Subject: New cleaning robot for our largest customer

Dear design team,

We supply a large household-appliance maker, who wants a robot vacuum cleaner that also mops, with a dock that charges and empties it. We expect 60,000 sets a year. It will sell in the middle of the market. Our customer reopens the price every year, so cost matters at every piece, and we don't want to depend on a single source for common bought parts.

The robot must run under furniture with 110 mm of clearance and pass through a 400 mm gap. It must clean in tidy lines, in the dark as well, cross 10 mm door sills, and sweep to within 20 mm of a room's corner. It needs 90 minutes on a charge, a recharge within six hours, at least 2,000 Pa of sealed suction, and room for 0.5 L of dust and 0.25 L of water. It must stop at stairs and when it is picked up.

After each run it should return, charge and be emptied without help. The dock should hold 1.5 L, and its owner shouldn't meet loose dust when clearing it out. It may take up 280 mm of wall, 260 mm of depth and 400 mm of height. The whole set should weigh no more than 7.5 kg, as it goes out by parcel.

The dock plugs into a European 230 V socket with an unearthed two-pin plug (CEE 7/17) and is rated at 980 W. The set must pass the EN 60335 household safety tests. It lives indoors, among hair, grit and damp floors.

We have our own press shop, toolroom, moulding hall and assembly lines, and regular suppliers for castings, turned parts, extrusions, rubber, textiles, springs, circuit boards, motors and battery packs.

Please send us a design that we can tool up for.

Kind regards,
Purchasing and Product Planning

**Design reasoning**

**1. What the brief loads**

I budget 6.5 kg: 3.8 kg for the robot and 2.7 kg for the dock. Three load cases matter most:
- **Sill.** If both tyres carry the whole robot, each bears 3.8 × 9.81 / 2 = 18.6 N. A 68 mm wheel on a 10 mm edge has a lever of √(34² − 24²) = 24.1 mm, so it needs 0.45 N m. With 0.31 kg of water and 0.25 kg of dust aboard it needs 0.52 N m.
- **Blocked dock.** The blower can pull 20 kPa. Over the bag chamber's 196 × 118 mm mouth that is 460 N on the lid. Its 9 mm ribs, 20 mm apart, bear this at about 14 MPa, where ABS yields at about 40; the chamber's walls and floor are still to be worked out.
- **Full tank.** Water and dust lie behind the wheels and try to lift the nose.

**2. Seeing in the dark under a 110 mm sofa**

A camera fits flush but needs light. Steering by bumps and a gyro gives no lasting map. I choose a bought spinning lidar in a 77 mm turret. The lid lies at 77 mm and the turret ends at 98 mm. Three 4.6 mm posts carry its roof across the scanning slot.

**3. A tower over the robot's tail**

A 200 mm deep tower behind the 142 mm of ramp ahead of the bay wall would make 342 mm, against 260 allowed. So the tower overhangs a bay, and the robot backs its tail in. The tyres stop on the floor just before the ramp, so docking needs no climb.

**4. Getting the dust out**

- A cup in the dock costs the owner no bags, but tipping it raises dust. A bag with a card collar goes out whole, and a rubber flap inside shuts its 32 mm hole when the air stops.
- A port in the robot's rear wall would rely on drive force to press its seal. I put it in the bin's floor, which rides 0.8 mm up a soft lip.
- The price is a flat floor duct, 8.7 mm high. Its area of about 630 mm² nearly matches the 707 mm² of the 30 mm riser bore. It is the likeliest place to clog, so its clear cover unscrews.
- The mop hangs in the way of ramp and port. With it on, the robot drives in nose first and charges through a second pair of pads. Both pairs are 84 mm apart and meet the same two contacts.

**5. Wheels that climb and hang**

- Each wheel has a standard 370 motor and four spur stages: 3 × 3 × 3 × 28/12 = 63 to 1. At 5,400 rpm the robot runs at 0.3 m/s.
- The controller's current limit allows 14 mN m at the motor for two seconds in ten, and 11 mN m otherwise. Times 63 and about 0.75 for four meshes, 14 mN m gives 0.66 N m; 11 mN m would give 0.52 N m and leave a full robot nothing in hand. A worm drive at 50 % would give 0.44 N m and stall on the sill.
- For heat, that counts as √(0.2 × 14² + 0.8 × 11²) = 11.7 mN m, within the motor's rated 12. The last mesh carries 0.66 N m / 12.6 mm = 52 N on teeth 5 mm wide, or about 39 MPa at their roots with a form factor of 0.3. The mesh before it is worse off: 0.66 × 12/28 / 0.93 = 0.30 N m at a radius of 10.8 mm is 28 N, on 0.6 module teeth only 3 mm wide, or about 52 MPa. Acetal yields at about 60 MPa and damp PA6 at about 45, so the final cluster, which is PA6, may lose its teeth at the full limit. It must change to acetal, and the output gear to PA6. Then each mesh stays below yield, but the life of the teeth is to be tested.
- The gears sit in an arm that drops 25 degrees, or 27 mm. Its spring pulls 11 N on a 43 mm lever, which gives 7.6 N at the tyre, 62 mm from the pivot, and a little more with the wheel's own weight. That is less than the tyre's share of the weight, so on flat floor the arms rest on their stops and the ride height is fixed.
- Nearly at full drop, the arm presses a switch that stops the drives. Four cliff sensors do the same at stairs.

**6. Keeping the nose down, and lifting it at a sill**

Two steel plates of 34 × 115 × 3 mm, 176 g together, surround the caster's boss. More battery there would cost more, and the main board already fills the space above. Two sloping keels ahead of the caster ride onto a sill first, because a 24 mm caster would stub against it.

**7. Sweeping, suction and water**

- The 39 mm roller turns at 1,310 rpm in a housing that floats 5 mm up and 1.4 mm down by its own weight. A fixed roller would miss hollows and jam on carpet. A silicone bellows joins the housing to the bin's inlet.
- Two side brushes reach 81 mm from their shafts. Their soft arms fold back at a wall.
- The bought blower reaches 2,700 Pa with its inlet shut.
- A small pump feeds four outlets over the cloth. Gravity feed would go on dripping when the robot is parked.

**8. Making 60,000 a year**

- **Housings and covers:** moulded, mostly in ABS with 2 to 2.2 mm walls and about half a degree of draft. Slides form side openings.
- **Mains side:** the tub and the blower's enclosure are flame-retardant ABS and PP.
- **Gears:** acetal and PA6, mostly in unlike pairs, so that they run quietly with little grease.
- **Sensor windows:** dark PC in polished moulds.
- **Seals:** moulded rubber, TPE and silicone; flat gaskets and pads are die-cut.
- **Metal:** cold-formed steel pins and axles, stamped contacts and counterweights, coiled springs.
- **Riser:** sawn PVC tube with a turned lead-in.
- **Bought:** motors with standard 370 and 385 faces, blowers, lidar, pump, an eight-cell 18650 pack, filter, bag and 24 V supply. Common motor faces and cells give purchasing more than one source.

**9. Leads**

Keyed plugs surround the main board in the nose. Each wheel motor's lead stands in a free loop over the motor and is pinched in a slit of the wheel housing, so the arm's swing doesn't pull on the plug. Loops let the top shell stand open while plugged in. The two side brushes have drives and leads of one type; the right socket has its poles reversed, so that both sweep inward.

**10. Assembly and service**

1. Build wheel modules, roller module, caster, bumper and bin aside.
2. Fit pads, cliff sensors, speaker and water pipe to the chassis, then the wheel modules, brush drives and roller module.
3. Add pump, blower, caster, weights, front sensors, bumper, main board, lidar, side vents and bin.
4. Plug in and close the top shell with six screws from below; snap on the lid.
5. From below, fit battery, roller, guard, brushes and mop.
6. Build the dock's canister with chamber, bag, lid and blower. Set it on the tub and pedestal, then add riser and ramp.

The owner can remove bin, filter, cloth and roller without tools, and prise out the caster wheel. Battery, side brushes and duct cover need a screwdriver.

**11. Check against the brief**

| Target | Verdict |
|---|---|
| 110 mm clearance, 400 mm gap | Met: 98 mm high, 351 mm over the bumper strip |
| Tidy lines in the dark | Lidar needs no light; mapping to be tested |
| 10 mm sill | To be tested: the torque, an estimated 0.66 against 0.45 N m, or 0.52 N m when full, leaves a quarter in hand, but climbing with both wheels at once needs a friction of about 1 (if the tyres slip, the robot must take sills at a slant, one wheel at a time), and the gear teeth must last: the final cluster may fail at that torque until it is made of acetal. Missed with the mop on, as its plate lies only 4 mm above the floor. A lifting plate would need a drive and room from the bin: may mopping stop at sills? |
| 20 mm from a corner | Met by geometry, with the robot touching both walls: bristle tips end about 17 mm short |
| 90 minutes | To be tested: 75 Wh over 1.5 hours allows 50 W on average, of which the blower takes 18 W |
| Recharge in six hours | 5.2 Ah at 1.2 A is 4.3 hours plus the taper; to be tested. The charger chip runs hot and slows itself in very warm air |
| 2,000 Pa | Met at the blower, 2,700 Pa; leakage to be tested |
| 0.5 L dust, 0.25 L water | Met: just under 0.6 L and 0.31 L by estimate. With a full tank and no mop, more than about 0.25 kg of dust may lift the caster: the loaded balance must be measured, and steel added at the nose if it tips |
| Stops at stairs and when lifted | Sensors and switches fitted; to be tested. No cliff sensor looks astern, so the robot may back only over floor that it has just crossed |
| Charges and empties unaided | Missed in part: charging is laid out for either way in, emptying only with the mop off; finding the dock and meeting its contacts are to be tested. Shedding the mop at the dock would need a costly mechanism: may emptying wait until the owner takes it off? |
| Dock holds 1.5 L, no loose dust | Volume met: the bag fills to about 1.7 L in its chamber. An open collar would let dust fall out of its 32 mm hole, so a 1 mm rubber flap hangs inside and shuts itself, which makes the bag dearer. Loose dust round the flap is to be tested |
| Dock 280 × 260 × 400 mm | Met: 253 × 233 × 362 mm, with the cord's bush, which leaves 27 mm of depth for the 6 mm cord to bend in |
| 7.5 kg | Estimated at 6.5 kg; to be weighed |
| Hair, grit, damp floors | Roller and caster wheel come out to clear hair, and a felt ring guards the roller's gears; wear by grit and damp at the contacts are to be tested |
| 230 V, 980 W | Plug met: CEE 7/17. The 950 W blower and the supply's 30 W output make 980 W before the supply's own loss, so the input is to be measured; if it is over, charging must pause while the blower runs |
| EN 60335 | To be tested. The sheathed cord rises through a pedestal of plain ABS, which I would watch. No live connection lies in it, so plain ABS will do if it passes the glow-wire test; if not, it takes the tub's grade |
| No single source for common parts | Standard motor faces, cells and screws allow it; second suppliers still to be approved |
| Middle-market cost | Not costed: pieces, tools and assembly must be priced before release |

The model that follows neither lifts the mop nor sheds it, and its final clusters and output gears have yet to swap materials. That swap holds up its release, as do the pricing and your answers on sills and emptying.

design.py (build123d, millimetres) builds the pieces and their assembly, and ends with product, the parts list, where each made piece names the folder of its shop programs. Its other words: bodies: what moves as one, the first standing still; joins: how the copies of a body hold; joints: a tree, each at 0 in the pose drawn; stops: copies that meet at the end of a range; couples: gears, screws, belts and cables; followers: pushed along until they touch; springs: their two ends; cables: drawn only; order: each copy with the way it comes from, and how far; show: about six seconds of the product at work; bends: pressed aside as the other moves; limbs: a latch, tab or flap that bends as part of its piece; yearly: how many are made in a year; spec: the ratings, loads, sizes and flows of such a product; drives: what moves each axis. Part 1 of 5:

FILE: design.py
"""Lidar robot vacuum and mop, with its self-emptying dock."""

import math
from functools import cache

from build123d import *


# Robot pieces have x forward, y left and z up from the floor under the robot's centre.
# Dock pieces have their front at -y and z up from the floor under the canister's centre.

# ---- moulding and screws
WALL, THIN, DRAFT = 2.2, 2.0, 0.6
SLOPE = math.tan(math.radians(DRAFT))
COVE, ROOT = 1.1, 0.6  # fillets where walls meet, and at the roots of ribs and bosses
SHUT = 3  # the angle at which steel shuts on steel
SHUT_SLOPE = math.tan(math.radians(SHUT))
BOSS, PILOT, CLEAR = 6.4, 2.3, 3.2  # for 2.9 thread-forming screws
SMALL_BOSS, SMALL_PILOT, SMALL_CLEAR = 5.0, 1.7, 2.4  # for 2.2 thread-forming screws
BOARD = 1.6
SIDES = (1, -1)  # left, right

# ---- robot body
RADIUS, HEIGHT = 175, 98
BELLY, FLOOR, WAIST, SHOULDER, TOP = 12, 14.5, 20, 67, 77
RIM_OUT, RIM_IN, LID_RADIUS = 171.3, 164, 160
DECK_RADIUS, DECK_TOP = 163.3, 74.5
DECK_UNDER = DECK_TOP - WALL
BUMPER_END, SHELL_END, FLOOR_END = -2, -6.5, -107
NOSE_RADIUS, NOSE_WALL, NOSE_TOP = 166.5, 164.5, 38
NOSE_WALLS = [(-10, 10), (13.5, 24.5), (-24.5, -13.5), (31.5, 44), (-44, -31.5)]
TOWERS, TOWER_TOP = [(91.5, 64), (91.5, -64), (-30, 158.5), (-30, -158.5), (-98, 128), (-80, -140)], 61
RIBS = [(81, 101, 24, 42), (81, 88, 64, 50), (95, 122, 64, 42), (126, 136, 63, 36)]  # from x, to x, at y on each side, top
GUSSETS, CROSS_WALL, BAY_WALL_TOP = (44, 76), 46, 44
PRY_NOTCH = 99
LID_HOOKS = [(turn, reach, s * across) for turn, reach, across in ((0, 146, 48), (90, 154, 15), (180, 146, 48), (270, 154, 15)) for s in SIDES]
HOOK_WIDE, HOOK_THICK, HOOK_BARB, HOOK_RAMP, LID_CATCH = 8, 1.1, 0.6, 0.6, 68.8

# ---- bumper
BUMPER_WALL, BUMPER_TRAVEL, SKIRT_LOW = 3.4, 4, 13
WINDOW_END, WINDOW_LEG, WINDOW_LOW, WINDOW_SILL, WINDOW_TOP = 30.4, 74.5, 23.5, 31.5, 55
WINDOW_GAP = 0.15  # round the window in its rebate
WINDOW_NOSE = (RADIUS - 0.8) * math.sin(math.radians(WINDOW_LEG))  # the legs thin toward their front edge, so that they slide in
STRIP_END, STRIP_TOP, STRIP_PROUD = 51.2, 29, 1.2
EYES, EYE_RADIUS = (0, 9, -9, 41, -41), 160.3  # obstacle sensors at 0 and 41, docking receivers at 9 degrees
EYE_PEG = (3, 4.5)  # a peg beside each screw sets the aim of the sensors and bumper switches
REAR_EYE, REAR_EYE_X, REAR_EYE_Y = (13, 7.6, 5.7), -171, 22  # two receivers look astern over the bin
EYE_OPENINGS = [(-39, 39), (104, 121), (-121, -104)]
BUMPER_SWITCHES, LEVER_ROOT = (35, -35), (3.6, -5.2)
BUMPER_POSTS, TAB_TOP, TAB_RIM, BUMPER_SWAY = [(138, 77), (138, -77), (8, 159), (8, -159)], 17.5, 19.3, 0.5
BUMPER_SPRING = dict(wire=0.4, outer=6, active_coils=8, free_length=22, fitted_length=16)
SPRING_X, SPRING_Y, SPRING_Z = 148, 33, 17.7

# ---- vents
VENT_ANGLE, VENT_HALF, VENT_TOP = 115.8, 29.5, 47.5
VENT_ROWS, VENT_ROW_PITCH, VENT_LOW, VENT_SLOT, VENT_PITCH, VENT_FROM, VENT_TO = 5, 4.4, 26, 4.6, 6.6, -23.5, 9.5

# ---- turret and keys
TURRET_X, TURRET_D, CAP_D, CAP_THICK = 50, 77, 68, 0.5
SLOT_LOW, SLOT_TOP, TURRET_POSTS, POST_WIDE = 81.5, 89, (0, 120, 240), 4.6
LIDAR_POSTS, LIDAR_SEAT, LIDAR_DECK = [(46, 45), (46, -45), (78, 35), (78, -35)], 65, 66.5
LIDAR_MOTOR = (8, 22)
KEY_X, KEY_Y, KEY_D, ISLAND = 129, 13, 17, (24, 50)
KEY_TRAVEL, SWITCH_HIGH, KEY_FLANGE = 0.25, 4.3, (73, 74.2)  # the flange stays clear of the island, so that a key never holds its switch down

# ---- boards
MAIN_BOARD_Z, MAIN_BOARD_HOLES = 48, [(103, 24), (103, -24), (124, 63), (124, -63)]
MAIN_BOARD = [(98, -82), (126, -82), (146, -45), (151, -20), (151, 20), (146, 45), (126, 82), (98, 82)]
MAIN_SOCKETS = {"left wheel": (102, 71), "battery": (103.5, 54.5), "blower": (102, 42.5), "pads": (102, 32.5), "navigation": (102, 12), "lidar": (102, -2), "keys": (102, -14), "roller": (102, -33),
                "pump": (102, -42), "speaker": (102, -52), "right wheel": (102, -71), "left brush": (117, 77.5), "right brush": (117, -77.5), "left front": (142, 31), "right front": (142, -31), "nose": (146.5, 10),
                "left side": (113.5, 60), "right side": (113.5, -60), "nose pads": (132.5, 53), "mop": (132.5, -53)}
NAV_SOCKET, REAR_SOCKET, KEY_SOCKET, SOCKET_HIGH = (14.5, -23), (-13.5, 0), (-13, 0), 6
ANTENNA, ANTENNA_AT, MAGNET, BIN_MAGNET_Y = (30, 8, 0.3), (-26, -32), (12, 6, 2), 38
KEY_BOARD, KEY_BOARD_Z, KEY_BOARD_HOLES = (35, 70), 67.4, [(x, y) for x in (-13.5, 13.5) for y in (-31, 31)]
NAV_BOARD, NAV_AT, NAV_BOARD_HOLES = (38, 73), (-26, 26, 66.5), [(x, y) for x in (-15.5, 15.5) for y in (-33, 33)]

# ---- battery, caster, floor sensors
PACK, PACK_X, PACK_Z = (38, 135, 38), 60, 16.3  # 4S2P of 18650 cells
PACK_SCREWS, PACK_ROOF = [(PACK_X, 75), (PACK_X, -75)], 55.3
CASTER_X, CASTER_TRAIL, CASTER_D, CASTER_WIDE, CASTER_ROOF, CASTER_TOP = 130, 7, 24, 18, 28.3, 38
CLIFF, CLIFFS = (16, 7, 10), [(146, 56, 111), (146, -56, 69), (30, 157, 0), (30, -157, 0)]
SPEAKER, SPEAKER_D = (105.5, -46), 20
PAD_X, NOSE_PAD_X, PAD_Y, PAD, PAD_THICK, TROUGH_Z = -65, 130, 42, (16, 14), 0.4, 10  # the rear pads charge while the bin is emptied, the front ones while the mop is on
PADS, TROUGH_RAMP = [(x, s * PAD_Y) for x in (PAD_X, NOSE_PAD_X) for s in SIDES], 60
KEEL, KEEL_Y, KEEL_LOW = (148, 152, 164), 14, 6.5  # two ramps lift the nose onto a sill ahead of the caster
CASTER_THROAT, PACK_PLUG_WAY = 2.5, (70, 60, 16, 10)
CASTER_SEAT, CASTER_JAW, CASTER_SLITS = 2.85, (3, 8.5), (1, 2.5)  # the springy jaw's thickness and length, and the slits behind and ahead of it
WEIGHT, WEIGHT_X, WEIGHT_Z = (34, 115, 3), 125, CASTER_ROOF + WALL  # steel plates keep the caster down with a full tank and bin
CASTER_BOSS, WEIGHT_PLATES, WEIGHT_SCREWS = 12.3, 2, [(116, s * 28) for s in SIDES]

# ---- wheel modules
WHEEL_D, WHEEL_Y, WHEEL_WIDE, HUB_D, TREADS = 68, 115, 20, 59, 24
AXLE, AXLE_D, AXLE_LONG = (0, WHEEL_D / 2), 6, 37
AXLE_NECK, AXLE_STEP = 5, (25.2, 26.1)  # the gear's end is thinner, so that its knurl passes the bush
PIVOT, HORN, ARM_SWING = (62, 22), (56, 65), 25
ARM_Y, ARM_DEEP, TRAIN_TILT = 126, 19, 10
FINE, COARSE, SHIFT, BACKLASH = 0.6, 0.9, 0.35, 0.12
PINION, GEAR, OUTPUT = 12, 36, 28
GEAR_FIRST, GEAR_STEP, GEAR_WIDE = 2.5, 3.7, 3
ARM_SCREWS = [(40, 25), (-14.5, 23.5), (22, 53.5)]
HOUSING_TOP, HOUSING_SCREWS = 71, [(-41.5, 141), (-12, 153.3), (81.5, 125)]
HOUSING_DOWELS, DOWEL_HOLE, DOWEL_SLOT = [(-40.8, 112), (80.8, 140)], 2.45, 0.8  # the rear one stands in a hole, the front one in a slot that is so much longer
LEAD_WINDOW, LEAD_Y, LEAD_Z = (88.5, 98.5, 8), 104, 62  # the window for the motor's plug, from y, to y and high; and where the housing's front wall holds the lead
LEAD_SLIT, LEAD_SLIT_END = 1.2, LEAD_Y + 4.5  # it pinches the lead's six cores of 1.4, side by side
# Both lengths of the spring are taken between its anchor and the horn; inside its hooks, which reach round these, it is 7.6 longer.
WHEEL_SPRING = dict(wire=0.7, outer=7, active_coils=42, free_length=39.5, fitted_length=81.6, initial_tension=1.5)  # 8.4 N at the tyre, so that the arms stay on their stops in the dock; 4.6 N when dropped
WHEEL_SPRING_Y, LIFT_SWITCH, LIFT_ROOT, LIFT_PRESS = 135, (25, 141.8, 61), (8.1, 5.9), 2.4  # the arm's horn meets the lever when the wheel has dropped 24 of its 27
MOTOR_370 = dict(d=24.4, long=30.8, shaft=2, flat=0.5, boss=6.4, screws=17, thread=3, pitch=0.5)  # the face of a standard 370 motor
MOTOR_385 = dict(d=27.7, long=37.8, shaft=2.3, flat=0.85, boss=10, screws=16, thread=2.5, pitch=0.45)  # and of a standard 385
PIVOT_PIN, SHORT_PIN, STUB_PIN = (4, 70), (3, 23.5), (4, 16)

# ---- roller module
ROLLER_D, ROLLER_HALF = 39, 79
ROLLER_Z = ROLLER_D / 2
HOOD_RIGHT, HOOD_LEFT, HOOD_LOW, HOOD_TOP, HOOD_HALF = -82, 90, 6.2, 43, 23
FLOAT_PIVOT, FLOAT, SINK, TRUNNION = (-40, 20), 7, 2, 4.4  # the roller lies on the floor by its weight; it can rise 5 and sink 1.4
GUARD_NOSE = (26.5, 33.2)
SADDLES, CAP_SCREW_X = (HOOD_LEFT + 3.5, HOOD_RIGHT - 3.5), -47.5
DUCT_HALF, DUCT_LOW, DUCT_TOP, BULKHEAD, BULKHEAD_TOP = 33, 27, 47, -43.4, 59
ROLLER_TRAIN, ROLLER_WHEEL, ROLLER_PINION, CASE_DEEP, DOG = 130, 50, 17, 12.3, 16
HOOD_BOSSES, CASE_BOSS, GUARD_HOOKS, GUARD_CATCH = [(16.5, 36.5), (17.5, 10)], (-4, 55), (-55, 62), 15
ROLLER_STOP, CORE_D, CHEVRON, ROLLER_STUB = (15, 70), 22, 5, ROLLER_HALF - 7

# ---- side brushes
BRUSH_X, BRUSH_Y, BRUSH_TURN, BRUSH_ARM, BRUSH_REACH, BRUSH_Z = 98, 116, 42, 38, 81, 6.3
BRUSH_DIP, BRUSH_KNEE = 12, 22  # the sockets point down by this angle, so that the bristles press on the floor; the arms are level up to the knee
BRUSH_DRIVE_TURN, BRUSH_EARS, BRUSH_EAR_Z, BRUSH_SOCKET, BRUSH_SCREW = 75, [(32, 15), (32, -15)], 8, 7.2, 5.5

# ---- blower and water
BLOWER, BLOWER_D, BLOWER_LOW, BLOWER_TOP, BLOWER_SEAT = (-73, 104), 57, 29, 49.5, 44.5
BLOWER_POSTS, BLOWER_SPIGOT, BLOWER_MOUNT = [(-101.5, 86), (-46.5, 126)], 5.8, 3.5  # the screws clamp the hood on the spigots, which sets the mounts' squeeze
INTAKE = (-95, -52, 73, 123)
PUMP_Y, PUMP_Z, PUMP_POSTS = -123.5, 25, [(-66, -135), (-52, -123.5)]
PIPE_X, OUTLETS, PIPE_INLET = -37, [(-58, 1.6), (-12, 1.2), (12, 1.2), (58, 1.6)], -70
MOP_RADIUS, MOP_Z, MOP_HOOKS = 146, 4, [(0, -51, 106), (0, -51, -106), (180, 88, 120), (180, 88, -120)]
MOP_CLOTH, MOP_PEGS, MOP_MAGNET, MOP_SENSOR, HALL = 5, [(-96, 96), (-96, -96)], (-50, -90), (-45.5, -95.6), (7, 9, 4)

# ---- bin for 0.6 l of dust, and tank for 0.31 l of water
BIN_LOW, BIN_SEAM, BIN_TOP, BIN_HALF, BIN_CORNER = 15, 48, 65.8, 136.4, 4
BIN_FRONT, BIN_WING, BIN_LEFT, BIN_RIGHT, BIN_SPLIT, BIN_WALL = -47.2, -108, 71, -112, -82, 1.8
TRAY_TOP, TRAY_GASKET, TRAY_BACK, INLET = BIN_SEAM - 1, 1.5, -170.5, (32, 26, 43)  # the dust tray unclips from under the tank
TRAY_TABS, TAB_CATCH, TAB_THICK, INLET_FLAP = [(BIN_FRONT, 52, 0), (BIN_FRONT, -56, 0), (TRAY_BACK, 22, 180), (TRAY_BACK, -22, 180)], 35.4, 1.5, (68, 22, 0.5)
FILTER, FILTER_GASKET, FILTER_Z = (-93.5, -53.5, -38, 70, 7), 1.5, BIN_SEAM + BIN_WALL + 1
PORT, FLAP_PEGS, FILLER = (-157, -135, 23), [(-130.5, 14), (-130.5, -14)], (-128, -70)
FLAP_LOW, FLAP_SEAT, FLAP_PRELOAD, INLET_GASKET = 16, 18.4, 0.8, 3.5
LATCH_X, LATCH_LOW, LATCH_TRAVEL = -158, 55, 2.5
LATCH_SPRING = dict(wire=0.5, outer=5.6, active_coils=7, free_length=18, fitted_length=12.6)

# ---- dock
DOCK_W, DOCK_D, DOCK_H, DOCK_CORNER, DOCK_FRONT_ARC, DOCK_SIDE_ARC = 250, 200, 360, 56, 900, 600
RAMP_LOW, RAMP_TOP, RAMP_FRONT, RAMP_CORNER, NOTCH, NOTCH_DEEP = 0.6, 6, -127, 42, 42, 30
BAY_WALL, BAY_TOP, BAND_LOW, BAND_TOP, BAND_PROUD, LAMP_Z = 15, 137, 175, 188, 1.5, 149
PLINTH, PLINTH_TOP, TUNNEL_HALF, TUNNEL_TOP = (48, -63), 10.5, 39, 13
# With its mop on, the robot drives in nose first: its caster enters the notch, its front pads meet the contacts, and the mop stays off the ramp.
DOCKED = -161  # to be emptied, without the mop, it reverses along the beams until its centre stands at this y
MOUTH, SEAL_TOP = (31, -36, 3), BIN_LOW + 0.8  # the bin rides up on the seal
SEAL_FOOT, SEAL_RAMP = 0.5, 15  # the angle of the seal's front flank
CONTACT_Y, CONTACT_WIDE, CONTACT_THICK, CONTACT_SCREW, CONTACT_SEAT = DOCKED - PAD_X - 1, 8, 0.5, -57, 3.2
BEACON_HALF, BEACON_LOW, BEACON_CREASE, BEACON_BACK, BEACON_BEVEL, PILLAR_HALF, PILLAR_LOW = 77, 38, 71, 36, 3, 27, 65
BEACON_SCREWS = [(-20, 45), (56, 45)]
BEACON_BOARD, BEACON_BOARD_Z, BEACON_BOARD_HOLES = (110, 20), 60, [(-50, 0), (50, 0)]
BEAMS, BEAM_Y, BAFFLE_PEGS = [(4, 3.6, 9.5), (36, 39, 45)], -5, [(-21, -5), (21, -5)]  # each emitter's x and the edges of its slit, on both sides
DUCT_SCREWS, DUCT_SEAT, DUCT_COVER, DUCT_GASKET = [(s * 43.2, y) for s in SIDES for y in (-40, 6, 70)], 2.3, 1.8, 1
DOCK_RIM, DOCK_LID_INSET, DOCK_DECK, CATCH_HALF = 8.1, 10.8, 341, 15
HINGE, HINGE_X, HINGE_HALF, HINGE_PIN, LID_SWING, HINGE_SCREW_Y, LID_TONGUE = (82, 354.8), 45.5, 2.4, 4.2, 100, 72, (60, 75)
CHAMBER, CHAMBER_LOW, CHAMBER_TOP, LID_GASKET = (100, -72, 50, 18), 245, 355.5, 4.5
CHAMBER_SCREWS = [(x, y) for x in (-104.6, 104.6) for y in (-40, 20)]
CHAMBER_RIBS, LID_RIB = (range(-72, 73, 24), (-74, -52, 52, 74)), 9  # front and rear wall; they bear the blower's sealed 20 kPa
CHAMBER_SENSORS, SENSOR_Z, SENSOR_D = {"bag": 26, "suction": -63}, 283, 6
CATCH_SCREWS, CATCH_BEND = [(-19, -87), (19, -87)], 5.5
TURBINE_Y, TURBINE_D, TURBINE_LOW, TURBINE_TOP, ENCLOSURE_LOW, ENCLOSURE_TOP = -20, 106, 151, 238, 146, 235
ENCLOSURE_SCREWS = [(x, TURBINE_Y + y) for x in (-50, 50) for y in (-43, 43)]
ENCLOSURE_FEET = [(x, TURBINE_Y + y) for x in (-40, 40) for y in (-20, 20)]
RISER_Y, RISER_D, RISER_TOP, INLET_Z, SOCKET_TOP, O_RING = 72, 34, 292, 312, 21, 2
RISER_LEAD, RISER_LEAD_ANGLE, RISER_BLEND = 2.5, 18, 2  # the lead-in for the O-ring, at both ends
COLLAR, COLLAR_GASKET, COLLAR_SQUEEZE = (69.6, 72, 2), 4.5, 1.5
BAG_WALL, BAG_FLAP, BAG_FLAP_ROOT = 38, (40, 42, 1), 5  # the inside of the bag's rear wall, and the flap that hangs there by its glued root
PEDESTAL_TOWERS, PEDESTAL_SCREWS = [(s * x, y) for x, y in ((100, 50), (62, 74)) for s in SIDES], [(s * x, y) for x, y in ((100, 28), (40, 86)) for s in SIDES]
SUPPLY, DOCK_BOARD_X, DOCK_BOARD_Y, DOCK_BOARD_Z, DOCK_BOARD_MORE = (50.8, 76.2), 90, -20, 147, 24  # the dock board is so much longer than the supply
SUPPLY_HOLES = [(x, y) for x in (-22.25, 22.25) for y in (-34.95, 34.95)]  # the open-frame supply's hole pattern
DOCK_BOARD_HOLES = [(x, y + DOCK_BOARD_MORE * (y > 0)) for x, y in SUPPLY_HOLES]
DOCK_SOCKETS = {"mains": (-9, 56), "supply": (9, 56), "blower": (19, 36), "24 V": (-14, -33.5), "contacts": (-6, -33.5), "beacon": (3.5, -33.5), "lamp": (13.5, -33.5), "sensors": (-21, -22)}
BEACON_SOCKET, CONTACT_WAYS = (36, 5), [(49, 30), (-49, 30)]
CORD, FEET = (-26, 30), [(x, y) for x in (-92, 92) for y in (-90, 66)]
ROBOT, DOCK = Rot(0, 0, 180), Pos(-372, 385, 0) * Rot(0, 0, -2)


# ---------------------------------------------------------------- sketches and features


def polar(r, angle, centre=(0, 0)):
    return centre[0] + r * math.cos(math.radians(angle)), centre[1] + r * math.sin(math.radians(angle))


def outline(*corners):
    """A polygon; a third number rounds that corner."""
    face = Face(Wire.make_polygon([c[:2] for c in corners]))
    for x, y, r in (c for c in corners if len(c) > 2 and c[2] > 0):
        face = rounded(face, r, (x, y))
    return face


def rounded(face, r, *near):
    return face.fillet_2d(r, [min(face.vertices(), key=lambda v: math.dist((v.X, v.Y), p)) for p in near])


def eased(face, r=1.4):
    """Rounds the sharp corners of a room's outline, where its sides are long enough."""
    edges = face.outer_wire().order_edges()
    return rounded(face, r, *[tuple(b @ 0)[:2] for a, b in zip(edges[-1:] + edges, edges) if (a % 1).get_angle(b % 0) > 10 and min(a.length, b.length) > 2 * r])


def rect(x0, x1, y0, y1, r=0):
    return outline((x0, y0, r), (x1, y0, r), (x1, y1, r), (x0, y1, r))


def pane(wide, long, r=0):
    return rect(-wide / 2, wide / 2, -long / 2, long / 2, r)


def disc(d, x=0, y=0):
    return Pos(x, y) * Face(Wire.make_circle(d / 2))


def hexagon(flats):
    return outline(*[polar(flats / math.sqrt(3), 60 * k) for k in range(6)])


def common(*faces):
    face = faces[0]
    for other in faces[1:]:
        face = (face & other).faces()[0]
    return face


def hull(*circles):
    """The belt line round circles (x, y, r), given anticlockwise."""
    pairs = list(zip(circles, circles[1:] + circles[:1]))
    normals = [math.degrees(math.atan2(b[1] - a[1], b[0] - a[0]) - math.acos((a[2] - b[2]) / math.dist(a[:2], b[:2]))) for a, b in pairs]
    edges = []
    for (a, b), before, after in zip(pairs, normals[-1:] + normals, normals):
        edges.append(Edge.make_three_point_arc(*[polar(a[2], before + (after - before) % 360 * f, a) for f in (0, 0.5, 1)]))
        edges.append(Edge.make_line(polar(a[2], after, a), polar(b[2], after, b)))
    return Face(Wire(edges))


def stadium(wide, long):
    return hull((0, (wide - long) / 2, wide / 2), (0, (long - wide) / 2, wide / 2))


def sector(r0, r1, a0, a1):
    inner, outer = [Edge.make_three_point_arc(polar(r, a0), polar(r, (a0 + a1) / 2), polar(r, a1)) for r in (r0, r1)]
    return Face(Wire([inner, Edge.make_line(polar(r0, a1), polar(r1, a1)), outer, Edge.make_line(polar(r1, a0), polar(r0, a0))]))


def prism(face, z0, z1, draft=DRAFT):
    """The sketch at z0, extruded to z1; it narrows toward z1 by the draft."""
    solid = Solid.extrude(Pos(0, 0, z0) * face, (0, 0, z1 - z0))
    if not draft:
        return solid
    walls = [f for f in solid.faces() if abs(f.normal_at().Z) < 0.5]
    return solid.draft(walls, Plane((0, 0, z0), z_dir=(0, 0, z1 - z0)), draft)


def slab(face, z0, z1):
    return prism(face, z0, z1, 0)


def block(x0, x1, y0, y1, z0, z1):
    return slab(rect(x0, x1, y0, y1), z0, z1)


def along_x(face, x0, x1, draft=0):
    """A sketch in y and z, extruded along x."""
    return Plane.YZ * prism(face, x0, x1, draft)


def along_y(face, y0, y1, draft=0):
    """A sketch in x and z, extruded along y."""
    return Plane.XZ * prism(face, -y0, -y1, draft)


def posts(places, d, z0, z1, draft=DRAFT):
    return [prism(disc(d, *p[:2]), z0, z1, draft) for p in places]


def post(d, z0, z1, place=(0, 0), draft=DRAFT):
    return posts([place], d, z0, z1, draft)[0]


def holes(places, d, z0, z1):
    return posts(places, d, z0, z1, 0)


def rod(d, z0, z1, place=(0, 0)):
    return post(d, z0, z1, place, 0)


def lathe(*corners, start=0, end=360):
    """A profile in radius and height, revolved about z."""
    return Rot(0, 0, start) * Solid.revolve(Plane.XZ * outline(*corners), end - start, Axis.Z)


def pilots(places, mouth, bottom, d=PILOT):
    """Screw holes with a lead-in at their mouth."""
    lead = math.copysign(0.4, bottom - mouth)
    hole = lathe((0, mouth), (d / 2 + 0.3, mouth), (d / 2, mouth + lead), (d / 2, bottom), (0, bottom))
    return [Pos(*p[:2]) * hole for p in places]


def seats(places, d, bottom, mouth, land=2.9):
    """Holes that keep their size over a short land at the bottom, and open with draft from there."""
    step = bottom + math.copysign(land, mouth - bottom)
    hole = lathe((0, bottom), (d / 2, bottom), (d / 2, step), (d / 2 + abs(mouth - step) * SLOPE, mouth), (0, mouth))
    return [Pos(*p[:2]) * hole for p in places]


def listed(features):
    return [s for f in features for s in (f if isinstance(f, list) else f.solids())]


def edges_at(solid, z):
    return [edge for edge in solid.edges() if all(abs((edge @ t).Z - z) < 1e-4 for t in (0, 0.5, 1))]


def coved(solid, z, r=COVE):
    """Rounds its end at the level z: the floor of a room."""
    return solid.fillet(r, edges_at(solid, z))


def pocket(face, z0, z1, r=COVE, draft=DRAFT):
    return coved(prism(face, z0, z1, draft), z1, r)


def rooted(z, *features, r=ROOT):
    """Walls, ribs and bosses that stand on the level z or hang from it, with fillets at their roots and in the upright corners between them."""
    features = listed(features)
    whole = Compound(features[0].fuse(*features[1:]).solids()) if features[1:] else features[0]
    corners = [edge for edge in new_edges(*features, combined=whole) if abs((edge % 0.5).Z) > 0.9]
    ground = slab(pane(1000, 1000), z, z - math.copysign(1, whole.center().Z - z))
    whole = (ground + whole).solid()
    roots = [edge for edge in edges_at(whole, z) if edge.length < 900]  # all but the rim of the ground
    return whole.fillet(r, roots + [edge for edge in whole.edges() if any((edge @ 0.5 - c @ 0.5).length < 1e-3 for c in corners)]) - ground


def join(*features):
    add(listed(features))


def cut(*features):
    add(listed(features), mode=Mode.SUBTRACT)


def keep(feature):
    add(feature, mode=Mode.INTERSECT)


def snap_hook(root, catch, thick=HOOK_THICK, ramp=0, taper=SHUT):
    """A cantilever whose face lies on x = 0, with a barb toward +x and a lead-in beyond it; with a ramp, a firm pull lets it go."""
    way = math.copysign(1, catch - root)
    lean, crest = abs(catch - root) * SLOPE, catch + ramp * way
    side = outline((-thick - lean, root), (-lean, root), (0, catch), (HOOK_BARB, crest), (HOOK_BARB, crest + 0.4 * way), (-0.3, crest + 2 * way), (0.1 - thick, crest + 2 * way))
    return along_y(side, -HOOK_WIDE, HOOK_WIDE) & prism(pane(10, HOOK_WIDE), root, crest + 2 * way, taper)


def hook_window(root, catch):
    """The way of the steel that forms a barb from below: a wedge that tapers with the hook."""
    grow = 3 * SHUT_SLOPE
    wedge = prism(rect(-5, HOOK_BARB + 0.8 + grow, -HOOK_WIDE / 2 - grow, HOOK_WIDE / 2 + grow), root - 3, root + 15, SHUT)
    return wedge & block(-0.2, 5, -HOOK_WIDE, HOOK_WIDE, root - 3, catch)


def involute(teeth, module, shift):
    """Spur teeth of 20 degrees pressure angle; one points along +x."""
    pitch, pressure = teeth * module / 2, math.radians(20)
    base, tip, root = pitch * math.cos(pressure), pitch + module * (0.95 + shift), pitch - module * (1.25 - shift)
    unroll = lambda a: math.tan(a) - a
    thick = module * (math.pi / 2 + 2 * shift * math.tan(pressure) - BACKLASH)
    half = lambda r: math.degrees(thick / (2 * pitch) + unroll(pressure) - unroll(math.acos(min(base / r, 1))))
    start = max(base, root)
    radii, edges = (start, (start + tip) / 2, tip), []
    for k in range(teeth):
        turn = 360 * k / teeth
        for s in SIDES:
            edges.append(Edge.make_three_point_arc(*[polar(r, turn + s * half(r)) for r in radii]))
            if start > root:
                edges.append(Edge.make_line(polar(root, turn + s * half(start)), polar(start, turn + s * half(start))))
        edges.append(Edge.make_line(polar(tip, turn - half(tip)), polar(tip, turn + half(tip))))
        edges.append(Edge.make_line(polar(root, turn + half(start)), polar(root, turn + 360 / teeth - half(start))))
    return Face(Wire(edges))


def bent_strip(start, heading, runs, thick, radius):
    """The section of a strip: runs are (flat length, bend to the left after it); start lies on its right face."""
    right, left, p = [], [], start
    for flat, bend in runs:
        q = polar(flat, heading, p)
        right.append(Edge.make_line(p, q))
        left.append(Edge.make_line(polar(thick, heading + 90, p), polar(thick, heading + 90, q)))
        p = q
        if bend:
            side = math.copysign(90, bend)
            radii = (radius + thick, radius) if bend > 0 else (radius, radius + thick)
            centre = polar(radii[0], heading + side, q)
            for edges, r in zip((right, left), radii):
                edges.append(Edge.make_three_point_arc(*[polar(r, heading - side + bend * f, centre) for f in (0, 0.5, 1)]))
            heading += bend
            p = polar(radii[0], heading - side, centre)
    return Face(Wire([*right, *left, Edge.make_line(right[0] @ 0, left[0] @ 0), Edge.make_line(p, polar(thick, heading + 90, p))]))


def coil(wire, outer, fitted_length, **_):
    with BuildPart() as spring:
        with BuildSketch():
            Circle(outer / 2)
            Circle(outer / 2 - wire, mode=Mode.SUBTRACT)
        extrude(amount=fitted_length)
    return spring.part


def other_hand(part, plane):
    with BuildPart() as mirrored:
        add(part)
        mirror(about=plane, mode=Mode.REPLACE)
    return mirrored.part


# ---------------------------------------------------------------- robot: body


def skin_radius(z):
    return RADIUS - (z - WAIST) * SLOPE


SKIN = [(RADIUS, WAIST), (skin_radius(SHOULDER), SHOULDER, 20), (RIM_OUT, TOP, 2)]


def skin(inset=0, low=WAIST, high=SHOULDER):
    """The cone of the robot's side wall."""
    return lathe((0, low), (skin_radius(low) - inset, low), (skin_radius(high) - inset, high), (0, high))


def band(inner, outer, low, high, start, end):
    """A patch of the side wall between two insets."""
    return lathe(*[(skin_radius(z) - inset, z) for inset, z in ((inner, low), (outer, low), (outer, high), (inner, high))], start=start, end=end)


def behind(x, z0=TOP + 1, z1=0):
    return prism(rect(-200, x, -200, 200), z0, z1)


def ahead_of(x):
    return prism(rect(x, 200, -200, 200), WAIST, TOP)


def on_brush_drive(side):
    return Pos(BRUSH_X, side * BRUSH_Y, FLOOR) * Rot(0, 0, -side * BRUSH_DRIVE_TURN)


BRUSH_BOSSES = [tuple((on_brush_drive(s) * Pos(*ear)).position)[:2] for s in SIDES for ear in BRUSH_EARS]
EYE_POSTS = [polar(EYE_RADIUS, a) for a in EYES + BUMPER_SWITCHES]
SADDLE_TOP = FLOAT_PIVOT[1] + TRUNNION / 2 + 0.1
EYE_PEGS = [tuple((Rot(0, 0, a) * Pos(EYE_RADIUS + EYE_PEG[0], -math.copysign(EYE_PEG[1], a))).position)[:2] for a in EYES + BUMPER_SWITCHES]
PAD_SLOTS = [(x + e * ((PAD[0] - PAD_THICK) / 2 - 0.22), y) for x, y in PADS for e in SIDES]


def troughs(grow):
    """The lands of the charge pads: one for the rear pair and its leads, one for each front pad."""
    spans = [(PAD_X, -54, 80)] + [(NOSE_PAD_X, s * PAD_Y - 8, s * PAD_Y + 8) for s in SIDES]
    return [rect(x - 10 - grow, x + 10 + grow, y0 - grow, y1 + grow, 2.5 + grow) for x, y0, y1 in spans]


def keel(y):
    back, heel, toe = KEEL
    return along_y(outline((back - 1, KEEL_LOW), (heel, KEEL_LOW), (toe, BELLY), (back - 1, BELLY)), y - 2, y + 2) & prism(rect(back, toe + 1, y - 1, y + 1), BELLY, KEEL_LOW)


def pipe_outline(grow=0):
    return rect(-3.4 - grow, 3.4 + grow, PIPE_INLET - 3.4 - grow, 62 + grow, 3 + grow)


def spring_windows():
    """Openings under the pegs of the bumper springs."""
    return [block(SPRING_X, SPRING_X + 3.2, s * SPRING_Y - 2.2, s * SPRING_Y + 2.2, BELLY - 1, SPRING_Z - 1) for s in SIDES]


def cliff_hooks():
    return [Pos(x, y) * Rot(0, 0, a) * Pos(0, s * (CLIFF[1] / 2 + 0.1)) * Rot(0, 0, -90 * s) for x, y, a in CLIFFS for s in SIDES]


CLIFF_CATCH = FLOOR + CLIFF[2] + 0.1


def duct(grow):
    return rect(-DUCT_HALF - grow, DUCT_HALF + grow, DUCT_LOW - grow, DUCT_TOP + grow, 5 + grow)


def bellows_window():
    return along_x(duct(2.9), BULKHEAD - 1, BULKHEAD + 3.2)


def curved_wall(r0, r1, span, top):
    return prism(eased(sector(r0, r1, *sorted(span)), 0.8), FLOOR, top)


def make_chassis():
    with BuildPart() as chassis:
        join(lathe((0, BELLY), (NOSE_RADIUS - 1.5, BELLY), (NOSE_RADIUS, FLOOR), (0, FLOOR)),
             lathe((0, BELLY), (RADIUS - 2.5, BELLY), (skin_radius(FLOOR), FLOOR), (RADIUS, WAIST), (RADIUS - 2.4, WAIST), (RADIUS - 2.5, FLOOR), (0, FLOOR)) & behind(SHELL_END, BELLY, TOP))
        # lips inside the top shell and behind the vents, nose walls with the sensors' posts, and the side walls of the bin's bay
        join(rooted(FLOOR, [curved_wall(170.2, 172.6, (s * 93.5, s * 103), TOWER_TOP - 3) for s in SIDES], [curved_wall(168.3, 170.4, (s * 108, s * 124), WAIST + 3) for s in SIDES]),
             rooted(FLOOR, [curved_wall(NOSE_WALL - 2.3, NOSE_WALL, span, NOSE_TOP) for span in NOSE_WALLS], [Rot(0, 0, a) * post(7.4, FLOOR, NOSE_TOP, (EYE_RADIUS, 0)) for a in EYES + BUMPER_SWITCHES]),
             rooted(FLOOR, prism(outline((-106.6, BIN_LEFT + 0.2), (-80, BIN_LEFT + 0.2), (-80, BIN_LEFT + 2.4), (-104.4, BIN_LEFT + 2.4, COVE), (-104.4, 121), (-106.6, 121)), FLOOR, BAY_WALL_TOP),
                    prism(rect(-106.6, -62, BIN_RIGHT - 2.4, BIN_RIGHT - 0.2), FLOOR, BAY_WALL_TOP)))
        # battery box, caster well, towers and board posts, and the ribs that tie them together
        plinth, box_top, well_top = PACK_Z + WALL, PACK_ROOF + WALL, CASTER_ROOF + WALL
        box = pocket(rect(38.1, 81.9, -70.5, 70.5, 4), FLOOR, box_top, COVE + THIN)
        join(rooted(FLOOR, prism(rect(35.3, 84.7, -82.8, 82.8, 5), FLOOR, plinth), box, pocket(disc(47.4, CASTER_X), FLOOR, well_top, COVE + THIN), posts(TOWERS, 11, FLOOR, TOWER_TOP), posts(MAIN_BOARD_HOLES, 7.6, FLOOR, MAIN_BOARD_Z),
                    [prism(rect(x0, x1, s * y - 1, s * y + 1), FLOOR, top) for x0, x1, y, top in RIBS for s in SIDES], prism(rect(81, 108, -1, 1), FLOOR, CASTER_ROOF - 2),
                    prism(Pos(TOWERS[0][0], 0) * pane(WALL, 2 * TOWERS[0][1]), FLOOR, CROSS_WALL)),
             rooted(plinth, box & block(0, 100, -80, 80, plinth, TOP), [prism(rect(x - 1, x + 1, *sorted((s * 69, s * 82))), plinth, CROSS_WALL) for x in GUSSETS for s in SIDES]),
             rooted(well_top, post(CASTER_BOSS, well_top, CASTER_TOP, (CASTER_X, 0))))
        # bosses and pegs; under the floor, keels and the ramped troughs of the charge pads
        join(rooted(FLOOR, posts(BLOWER_POSTS, 10, FLOOR, BLOWER_SEAT), posts(BRUSH_BOSSES, BOSS, FLOOR, FLOOR + BRUSH_EAR_Z), posts(PUMP_POSTS, BOSS, FLOOR, PUMP_Z - 2), posts(WEIGHT_SCREWS, 7.6, FLOOR, WEIGHT_Z)),
             posts(LIDAR_POSTS, BOSS, PACK_ROOF, LIDAR_SEAT), posts(PACK_SCREWS, BOSS, PACK_Z, PACK_Z + 9), posts(BLOWER_POSTS, BLOWER_SPIGOT, BLOWER_SEAT, BLOWER_TOP), posts(BUMPER_POSTS, SMALL_BOSS, FLOOR, TAB_RIM + 0.2),
             posts(EYE_PEGS, 1.5, NOSE_TOP, NOSE_TOP + 1.5), posts([(x, s * y) for x, y in HOUSING_DOWELS for s in SIDES], 2.4, FLOOR, FLOOR + 2.5, 2))
        keep(prism(rect(FLOOR_END, 200, -200, 200), BELLY, TOP))
        join([keel(s * KEEL_Y) for s in SIDES], [prism(land, BELLY, TROUGH_Z, TROUGH_RAMP) for land in troughs(3.5)])
        # bin bay: bulkhead with the bellows' seat, and two runners
        join(rooted(FLOOR, prism(rect(BULKHEAD, BULKHEAD + 2.4, -66, 66), FLOOR, BAY_WALL_TOP - 1), prism(rect(BULKHEAD, BULKHEAD + 2.4, -42.5, 42.5), FLOOR, BULKHEAD_TOP)),
             block(BULKHEAD, BULKHEAD + 1, -41, 41, FLOOR, BULKHEAD_TOP), [block(-105, end, y - 1, y + 1, FLOOR, BIN_LOW - 0.05) for end, y in ((-80, 60), (-58, -90))])
        cut(bellows_window())
        # the rim that locates the water pipe, and the saddles of the roller housing
        join(Pos(PIPE_X, 0) * slab(pipe_outline(1.2) - pipe_outline(0.1) - rect(-10, -2.5, -80, 80), FLOOR, FLOOR + 1))
        join(rooted(FLOOR, [prism(rect(CAP_SCREW_X, FLOAT_PIVOT[0] + 4.6, y - 2, y + 2), FLOOR, SADDLE_TOP) for y in SADDLES], posts([(CAP_SCREW_X, y) for y in SADDLES], BOSS, FLOOR, SADDLE_TOP)))
        cut([along_y(Pos(FLOAT_PIVOT[0], FLOAT_PIVOT[1] + 5) * stadium(TRUNNION + 0.2, TRUNNION + 10.2), y - 2.5, y + 2.5) for y in SADDLES])
        # seats of the bumper springs, collars of the cliff sensors, the mop sensor and the speaker
        join([prism(rect(SPRING_X - 2, SPRING_X, s * SPRING_Y - 4.5, s * SPRING_Y + 4.5), FLOOR, SPRING_Z + 4) for s in SIDES],
             [block(SPRING_X - 1, SPRING_X + 3, s * SPRING_Y - 2, s * SPRING_Y + 2, SPRING_Z - 1, SPRING_Z + 1) for s in SIDES],
             [Pos(x, y) * Rot(0, 0, a) * slab(end, FLOOR, FLOOR + 2.8) for x, y, a in CLIFFS for end in (pane(CLIFF[0] + 3, CLIFF[1] + 3, 1) - pane(CLIFF[0] + 0.2, CLIFF[1] + 0.2) - pane(HOOK_WIDE + 2.4, 20)).faces()],
             Pos(*MOP_SENSOR) * slab(pane(HALL[0] + 2.6, HALL[1] + 2.6, 1) - pane(HALL[0] + 0.2, HALL[1] + 0.2), FLOOR, FLOOR + 2),
             slab(disc(SPEAKER_D + 3.4, *SPEAKER) - disc(SPEAKER_D + 0.3, *SPEAKER), FLOOR, FLOOR + 2.8))
        cut(prism(rect(37.5, 82.5, -81, 81, 3), BELLY, PACK_Z), pocket(rect(40.2, 79.8, -68.4, 68.4, 1.6), BELLY, PACK_ROOF),
            pocket(disc(43, CASTER_X), BELLY, CASTER_ROOF), post(8.3, CASTER_ROOF, CASTER_TOP, (CASTER_X, 0)),
            [pocket(land, FLOOR, TROUGH_Z + WALL, COVE, 40) for land in troughs(1.6)])
        cut(posts(TOWERS, 7.3, BELLY, TOWER_TOP - WALL), posts(MAIN_BOARD_HOLES, 4.4, BELLY, MAIN_BOARD_Z - 9), posts(EYE_POSTS, 4.2, BELLY, NOSE_TOP - 9), posts(BLOWER_POSTS, 6.2, BELLY, BLOWER_SEAT - 3.5))
        cut(posts(WEIGHT_SCREWS, 4.4, BELLY, WEIGHT_Z - 9), pilots(WEIGHT_SCREWS, WEIGHT_Z, WEIGHT_Z - 9))
        cut(holes(TOWERS, CLEAR, TOWER_TOP - 3, TOWER_TOP), pilots(MAIN_BOARD_HOLES, MAIN_BOARD_Z, MAIN_BOARD_Z - 9), pilots(EYE_POSTS, NOSE_TOP, NOSE_TOP - 9),
            pilots(BLOWER_POSTS, BLOWER_TOP, BLOWER_SEAT - 3.5), pilots(LIDAR_POSTS, LIDAR_SEAT, PACK_ROOF + 1.5), pilots(PACK_SCREWS, PACK_Z, PACK_Z + 9),
            pilots(BRUSH_BOSSES, FLOOR + BRUSH_EAR_Z, BELLY + 1.6), pilots(PUMP_POSTS, PUMP_Z - 2, BELLY + 1.6), pilots([(CAP_SCREW_X, y) for y in SADDLES], SADDLE_TOP, BELLY + 1.6),
            pilots(BUMPER_POSTS, TAB_RIM + 0.2, BELLY + 1.2, SMALL_PILOT), holes([(x, s * y) for x, y in HOUSING_SCREWS for s in SIDES], CLEAR, BELLY, FLOOR))
        # openings in the floor: wheels, roller, brush shafts, sensors, sound, water, mop hooks, pad tabs; and the battery's plug
        cut([slab(rect(-37, 70, *sorted((s * 103, s * 149.5)), 3), BELLY, FLOOR) for s in SIDES],
            slab(outline((-31, HOOD_LEFT + 3.5, 2), (-31, HOOD_RIGHT - 1.5, 2), (-22, HOOD_RIGHT - 1.5), (-22, -99.6, 2), (27, -99.6, 2), (27, HOOD_RIGHT - 1.5), (GUARD_NOSE[1] + 0.9, HOOD_RIGHT - 1.5, 2),
                         (GUARD_NOSE[1] + 0.9, HOOD_LEFT + 3.5, 2)), BELLY, FLOOR),
            slab(rect(-6, 6, HOOD_LEFT, HOOD_LEFT + 8.5, 1), BELLY, FLOOR),
            holes([(BRUSH_X, s * BRUSH_Y) for s in SIDES], 12.2, BELLY, FLOOR), [Pos(x, y) * Rot(0, 0, a) * slab(pane(13, 4.6, 1), BELLY, FLOOR) for x, y, a in CLIFFS],
            holes([SPEAKER] + [polar(5.5, 60 * k, SPEAKER) for k in range(6)], 3, BELLY, FLOOR), [rod(d, BELLY, FLOOR, (PIPE_X, y)) for y, d in OUTLETS],
            [Rot(0, 0, turn) * block(x - 2.2, x + 0.1, y - 4.3, y + 4.3, BELLY, FLOOR) for turn, x, y in MOP_HOOKS], holes(MOP_PEGS, 3.2, BELLY, FLOOR),
            [Pos(*p) * slab(pane(1, PAD[1] + 0.2), TROUGH_Z, TROUGH_Z + WALL) for p in PAD_SLOTS],
            spring_windows(), [place * hook_window(FLOOR, FLOOR) for place in cliff_hooks()], Pos(*PACK_PLUG_WAY[:2]) * slab(pane(*PACK_PLUG_WAY[2:], 2), PACK_ROOF, PACK_ROOF + WALL))
        join([place * snap_hook(FLOOR, CLIFF_CATCH, 1.4) for place in cliff_hooks()])
    return chassis.part


def shell_skin():
    return lathe((0, WAIST), *SKIN, (0, TOP))


def vent_opening(side, gap=0):
    half = VENT_HALF - gap
    shape = outline((-half - 0.6, WAIST - 1), (half + 0.6, WAIST - 1), (half - 0.6, VENT_TOP - gap, 1), (0.6 - half, VENT_TOP - gap, 1))
    return Rot(0, 0, side * VENT_ANGLE) * along_x(shape, 167.5, 180)

def make_top_shell():
    with BuildPart() as shell:
        join(lathe(*SKIN, (RIM_IN, TOP, 0.8), (RIM_IN - 0.8, DECK_TOP), (RIM_IN - 2, DECK_TOP), (RIM_IN - 2, DECK_UNDER), (RIM_IN + 1.8, DECK_UNDER), (RIM_IN + 2.2, TOP - WALL),
                   (RIM_OUT - 1.6, TOP - WALL, COVE), (skin_radius(SHOULDER) - WALL, SHOULDER - 0.4, 18), (RADIUS - WALL, WAIST)) & behind(SHELL_END + 0.1),
             rod(2 * DECK_RADIUS, DECK_UNDER, DECK_TOP))
        half, top = BIN_HALF + 0.4, BIN_TOP + 0.5
        cut(along_x(outline((-half - 0.5, 10), (half + 0.5, 10), (half, top, BIN_CORNER + 0.4), (-half, top, BIN_CORNER + 0.4)), -180, -100),
            [vent_opening(s) for s in SIDES], Rot(0, 0, PRY_NOTCH) * slab(rect(RIM_IN - 0.5, RIM_IN + 2, -3, 3), TOP - 1.2, TOP),
            [Pos(REAR_EYE_X, s * REAR_EYE_Y) * prism(pane(14, REAR_EYE[1] + 0.4), top - 1, DECK_UNDER) for s in SIDES])
        # under the deck: nose rib and legs, bin guides, latch catch, seats of the rear receivers, roller stop, hook ribs, bosses
        join(rooted(DECK_UNDER, prism(eased(sector(DECK_RADIUS - 2.5, DECK_RADIUS - 0.7, -58, 58), 0.7), DECK_UNDER, SHOULDER - 1)),
             [prism(sector(DECK_RADIUS - 2.6, DECK_RADIUS, *sorted((s * 15, s * 23))), DECK_UNDER, NOSE_TOP) for s in SIDES],
             rooted(DECK_UNDER, [prism(rect(-140, -52, y - 0.8, y + 0.8), DECK_UNDER, BIN_TOP + 0.3) for y in (-60, 60)]),
             prism(rect(LATCH_X - 7.4, LATCH_X - 5, -12, 12), DECK_UNDER, top),
             [Pos(REAR_EYE_X + 10.5, s * REAR_EYE_Y + e * (REAR_EYE[1] / 2 + 0.75)) * prism(pane(5, 1.3), DECK_UNDER, DECK_UNDER - 3) for s in SIDES for e in SIDES],
             Pos(*ROLLER_STOP) * prism(pane(2, 10), DECK_UNDER, floated(ROLLER_STOP[0] + 3.9, HOOD_TOP)[1]),
             [Rot(0, 0, turn) * prism(rect(x + 0.05, x + 1.7, y - 5.5, y + 5.5), DECK_UNDER, LID_CATCH) for turn, x, y in LID_HOOKS],
             posts(TOWERS, 7, DECK_UNDER, TOWER_TOP), posts(KEY_BOSSES, SMALL_BOSS, DECK_UNDER, KEY_BOARD_Z), posts(NAV_BOSSES, SMALL_BOSS, DECK_UNDER, NAV_AT[2]))
        cut(pilots(TOWERS, TOWER_TOP, DECK_UNDER - 1.5), pilots(KEY_BOSSES, KEY_BOARD_Z, DECK_UNDER + 1, SMALL_PILOT), pilots(NAV_BOSSES, NAV_AT[2], DECK_UNDER, SMALL_PILOT),
            rod(TURRET_D + 2, DECK_UNDER, DECK_TOP, (TURRET_X, 0)), Pos(KEY_X, 0) * slab(stadium(ISLAND[0] + 6, ISLAND[1] + 6), DECK_UNDER, DECK_TOP),
            [Rot(0, 0, turn) * block(x - 2.2, x + 0.05, y - 4.3, y + 4.3, DECK_UNDER, DECK_TOP) for turn, x, y in LID_HOOKS])
    return shell.part


KEY_BOSSES = [(KEY_X + x, y) for x, y in KEY_BOARD_HOLES]
NAV_BOSSES = [(NAV_AT[0] + x, NAV_AT[1] + y) for x, y in NAV_BOARD_HOLES]


def floated(x, z, lift=FLOAT):
    """Where a point of the roller housing lies when the housing is lifted."""
    dx, dz = x - FLOAT_PIVOT[0], z - FLOAT_PIVOT[1]
    return polar(math.hypot(dx, dz), math.degrees(math.atan2(dz, dx)) + lift, FLOAT_PIVOT)


def make_lid():
    with BuildPart() as lid:
        with BuildSketch(Plane.XY.offset(DECK_TOP)):
            Circle(LID_RADIUS)
        extrude(amount=TOP - DECK_TOP)
        fillet(lid.edges().group_by(Axis.Z)[-1], 1.6)
        with BuildSketch(Plane.XY.offset(DECK_TOP)):
            with Locations((TURRET_X, 0)):
                Circle(TURRET_D / 2 + 1.3)
            with Locations((KEY_X, 0)):
                SlotOverall(ISLAND[1] + 0.6, ISLAND[0] + 0.6, rotation=90)
        extrude(amount=TOP - DECK_TOP, mode=Mode.SUBTRACT)
        join([Rot(0, 0, turn) * Pos(x, y) * snap_hook(DECK_TOP, LID_CATCH - 0.05, taper=DRAFT) for turn, x, y in LID_HOOKS])
    return lid.part


def turret_room():
    return lathe((0, LIDAR_DECK - 1), (TURRET_D / 2 - THIN + 0.15, LIDAR_DECK - 1), (TURRET_D / 2 - THIN - 0.2, HEIGHT - 4.6), (TURRET_D / 2 - 4.2, HEIGHT - 2.5), (0, HEIGHT - 2.5))


def make_turret_guard():
    r, high = TURRET_D / 2, SLOT_TOP - SLOT_LOW
    with BuildPart() as guard:
        join(lathe((0, LIDAR_DECK), (r + 0.15, LIDAR_DECK), (r - 0.2, HEIGHT - 3.2, 2), (r - 3.2, HEIGHT), (CAP_D / 2 + 0.1, HEIGHT), (CAP_D / 2 + 0.1, HEIGHT - CAP_THICK), (0, HEIGHT - CAP_THICK)))
        # the scanning slot, whose ends are round beside each post
        pillar = rect(-POST_WIDE / 2 - 3.5, POST_WIDE / 2 + 3.5, SLOT_LOW - 1, SLOT_TOP + 1)
        for s in SIDES:
            pillar -= Pos(s * (POST_WIDE / 2 + 6), SLOT_LOW + high / 2) * pane(12, high, 3.4)
        cut(rod(2 * r + 4, SLOT_LOW, SLOT_TOP) - [Rot(0, 0, a) * along_x(pillar, r - 6, r + 3) for a in TURRET_POSTS])
        ears = [(x - TURRET_X, y) for x, y in LIDAR_POSTS]
        join(rod(TURRET_D + 5, LIDAR_DECK, LIDAR_DECK + THIN), [slab(hull((0.8 * x, 0.8 * y, 7), (x, y, 4.5)), LIDAR_DECK, LIDAR_DECK + THIN) for x, y in ears])
        cut(turret_room(), holes(ears, CLEAR, LIDAR_DECK, LIDAR_DECK + THIN))
    return guard.part


def make_turret_cap():
    with BuildPart() as cap:
        with BuildSketch():
            Circle(CAP_D / 2)
        extrude(amount=CAP_THICK)
    return cap.part


def make_button_island():
    with BuildPart() as island:
        join(slab(stadium(*ISLAND), DECK_TOP, TOP), slab(stadium(ISLAND[0] + 5, ISLAND[1] + 5) - stadium(ISLAND[0] - 2.6, ISLAND[1] - 2.6), DECK_TOP - 1.4, DECK_TOP))
        chamfer(island.edges().group_by(Axis.Z)[-1], 0.5)
        cut(holes([(0, s * KEY_Y) for s in SIDES], KEY_D + 0.5, DECK_TOP, TOP))
    return island.part


def make_key():
    r, stem, (low, high) = KEY_D / 2, KEY_BOARD_Z + SWITCH_HIGH, KEY_FLANGE
    with BuildPart() as key:
        join(lathe((0, stem), (1.4, stem), (1.5, TOP - 1.6), (r - 1.3, TOP - 1.6), (r - 1.2, low), (r + 1.3, low), (r + 1.3, high), (r, high), (r - 0.05, TOP + 0.3, 0.6),
                   (5, TOP + 0.3), (4, TOP - 0.1), (0, TOP - 0.1)))
    return key.part


def window_shape(inner, outer, gap=0):
    """The dark window: a long band with a short leg at each end."""
    leg = WINDOW_LEG + math.degrees(gap / RADIUS) if gap else WINDOW_LEG - 1.5  # the rebate runs out ahead of the legs
    whole = band(inner, outer, WINDOW_LOW + gap, WINDOW_TOP - gap, -90, 90) & ahead_of(WINDOW_END + gap)
    return whole - band(10, -10, WAIST, WINDOW_SILL + gap, -leg, leg) - prism(pane(400, 2 * WINDOW_NOSE), WINDOW_SILL + gap, WAIST, -DRAFT)


def bumper_room():
    inner = RADIUS - BUMPER_WALL
    return lathe((0, WAIST), (inner + 1.5, WAIST), (inner + 1.45, WAIST + 1.3), (inner, WAIST + 1.3), (inner - 0.5, SHOULDER + 2), (RIM_OUT - 1.8, TOP - WALL, COVE), (0, TOP - WALL))


def eye_openings():
    return [block(100, 180, *span, NOSE_TOP - 2, NOSE_TOP + 8) for span in EYE_OPENINGS]


def make_bumper():
    with BuildPart() as bumper:
        join(lathe((RIM_IN, WAIST), *SKIN, (RIM_IN, TOP, 0.8)))
        cut(bumper_room())
        keep(prism(rect(BUMPER_END - 0.3, 200, -200, 200), TOP + 1, 0))
        cut(window_shape(WALL, -2), band(1, -2, WINDOW_LOW, STRIP_TOP, -90, 90) & ahead_of(STRIP_END))
        cut(eye_openings())
    return bumper.part


def leg_fronts():
    """The front edges of the window's legs lean by 0.4"""
    sill, leg = WINDOW_SILL + WINDOW_GAP, WINDOW_LEG + math.degrees(WINDOW_GAP / RADIUS)
    return [Rot(0, 0, s * leg) * along_x(outline((-s, sill), (0, sill), (s * (sill - WAIST) * SHUT_SLOPE, WAIST), (-s, WAIST)), 160, 185) for s in SIDES]


def make_bumper_window():
    with BuildPart() as window:
        join(window_shape(WALL, 0, WINDOW_GAP))
        cut(leg_fronts())
    return window.part


def strip_reach():
    """The strip's ends lean by 0.3"""
    return prism(rect(STRIP_END + 0.2, 200, -200, 200), WINDOW_LOW, STRIP_TOP, SHUT)


def make_bumper_strip():
    low, high, back = WINDOW_LOW + 0.1, STRIP_TOP - 0.1, lambda z: skin_radius(z) - 1
    with BuildPart() as strip:
        join(lathe((back(low), low), (RADIUS + STRIP_PROUD, low), (RADIUS + STRIP_PROUD - 0.1, high, 1), (back(high), high), start=-90, end=90) & strip_reach())
    return strip.part


def guide_slot(x, y, grow=0):
    """Its ends stop the bumper, and its sides let it sway."""
    r = SMALL_BOSS / 2 + 0.05 + BUMPER_SWAY + grow
    return hull((x + BUMPER_SWAY, y, r), (x + BUMPER_TRAVEL - BUMPER_SWAY, y, r))


def make_bumper_skirt():
    inner, seat = RADIUS - BUMPER_WALL, SPRING_X + BUMPER_SPRING["fitted_length"]
    with BuildPart() as skirt:
        join(lathe((inner, SKIRT_LOW), (RADIUS - 1.2, SKIRT_LOW), (skin_radius(FLOOR + 0.2), FLOOR + 0.2), (RADIUS, WAIST), (inner + 1.4, WAIST), (inner + 1.35, WAIST + 1.2), (inner + 0.1, WAIST + 1.2),
                   (inner, FLOOR + 0.2)))
        # guide tabs, and the seats of the springs
        within = rod(2 * inner + 2, 0, TOP)
        join([slab(rect(x - 6, x + 30, y - 6, y + 6, 2), FLOOR + 0.2, TAB_TOP) & within for x, y in BUMPER_POSTS[:2]],
             [slab(rect(x - 6, x + 10, *sorted((y - math.copysign(6, y), y * 1.2)), 2), FLOOR + 0.2, TAB_TOP) & within for x, y in BUMPER_POSTS[2:]],
             [prism(rect(seat, 175, s * SPRING_Y - 3.6, s * SPRING_Y + 3.6), FLOOR + 0.2, WAIST) & within for s in SIDES],
             [block(seat - 3, seat + 1, s * SPRING_Y - 2, s * SPRING_Y + 2, SPRING_Z - 1, SPRING_Z + 1) for s in SIDES])
        join([slab(guide_slot(*p, 1.6), TAB_TOP, TAB_RIM) for p in BUMPER_POSTS])
        cut([prism(guide_slot(*p), FLOOR + 0.2, WAIST, -DRAFT) for p in BUMPER_POSTS])
        keep(prism(rect(BUMPER_END + 0.2, 200, -200, 200), SKIRT_LOW, TOP))
    return skirt.part


def vent_slots():
    slots = []
    for row in range(VENT_ROWS):
        for k in range(-1, 6):
            start = VENT_FROM + (k + row % 2 / 2) * VENT_PITCH
            y0, y1 = max(start, VENT_FROM), min(start + VENT_SLOT, VENT_TO)
            if y1 - y0 > 1.2:
                slots.append(block(160, 180, y0, y1, VENT_LOW + row * VENT_ROW_PITCH, VENT_LOW + row * VENT_ROW_PITCH + 1.6))
    return slots


@cache
def make_left_vent():
    """Its face looks along +x."""
    with BuildPart() as vent:
        join(band(WALL + 0.2, 0.3, WAIST, VENT_TOP, -12, 12) & (Rot(0, 0, -VENT_ANGLE) * vent_opening(1, 0.2)),
             band(WALL + 2.2, WALL + 0.1, WAIST, VENT_TOP + 2, -12, 12) & block(160, 180, -VENT_HALF - 2.4, VENT_HALF + 2.4, WAIST, TOP))
        cut(band(WALL + 3, WALL + 0.2, WAIST + 3.2, VENT_TOP - 1.8, -12, 12) & block(160, 180, 3 - VENT_HALF, VENT_HALF - 3, WAIST, TOP))
        cut(vent_slots())
    return vent.part


def make_right_vent():
    return other_hand(make_left_vent(), Plane.XZ)


def make_battery_cover():
    with BuildPart() as cover:
        join(slab(pane(44.4, 161.4, 3), PACK_Z - THIN, PACK_Z), [slab(pane(1.4, 130), PACK_Z - THIN - 1.8, PACK_Z - THIN).moved(Pos(x, 0)) for x in (-14, 0, 14)])
        cut(holes([(0, y) for _, y in PACK_SCREWS], CLEAR, PACK_Z - THIN, PACK_Z))
    return cover.part


def sheet(face, thick):
    """A piece that is die-cut from sheet."""
    with BuildPart() as piece:
        extrude(face, amount=thick, dir=(0, 0, 1))
    return piece.part


def make_battery_pad():
    return sheet(pane(30, 90, 2), 1.5)


PAD_RADIUS, PAD_TAB, PAD_EYE, PAD_EYE_IN = 0.4, 3, 1.2, 1.5
PAD_FACE, PAD_LEG = PAD[0] - 2 * (PAD_RADIUS + PAD_THICK), WALL - 2 * PAD_RADIUS


def make_charge_pad():  # its tabs are folded over inside the chassis
    runs, tip = [(PAD_TAB, 90), (PAD_LEG, 90), (PAD_FACE, 90), (PAD_LEG, 90), (PAD_TAB, 0)], PAD_FACE / 2 - PAD_TAB
    with BuildPart() as pad:
        join(along_y(bent_strip((-tip, WALL + 2 * PAD_THICK), 180, runs, PAD_THICK, PAD_RADIUS), -PAD[1] / 2, PAD[1] / 2))
        cut(holes([(s * (tip + PAD_EYE_IN), 0) for s in SIDES], PAD_EYE, 1, 4))  # the wire is soldered here
    return pad.part
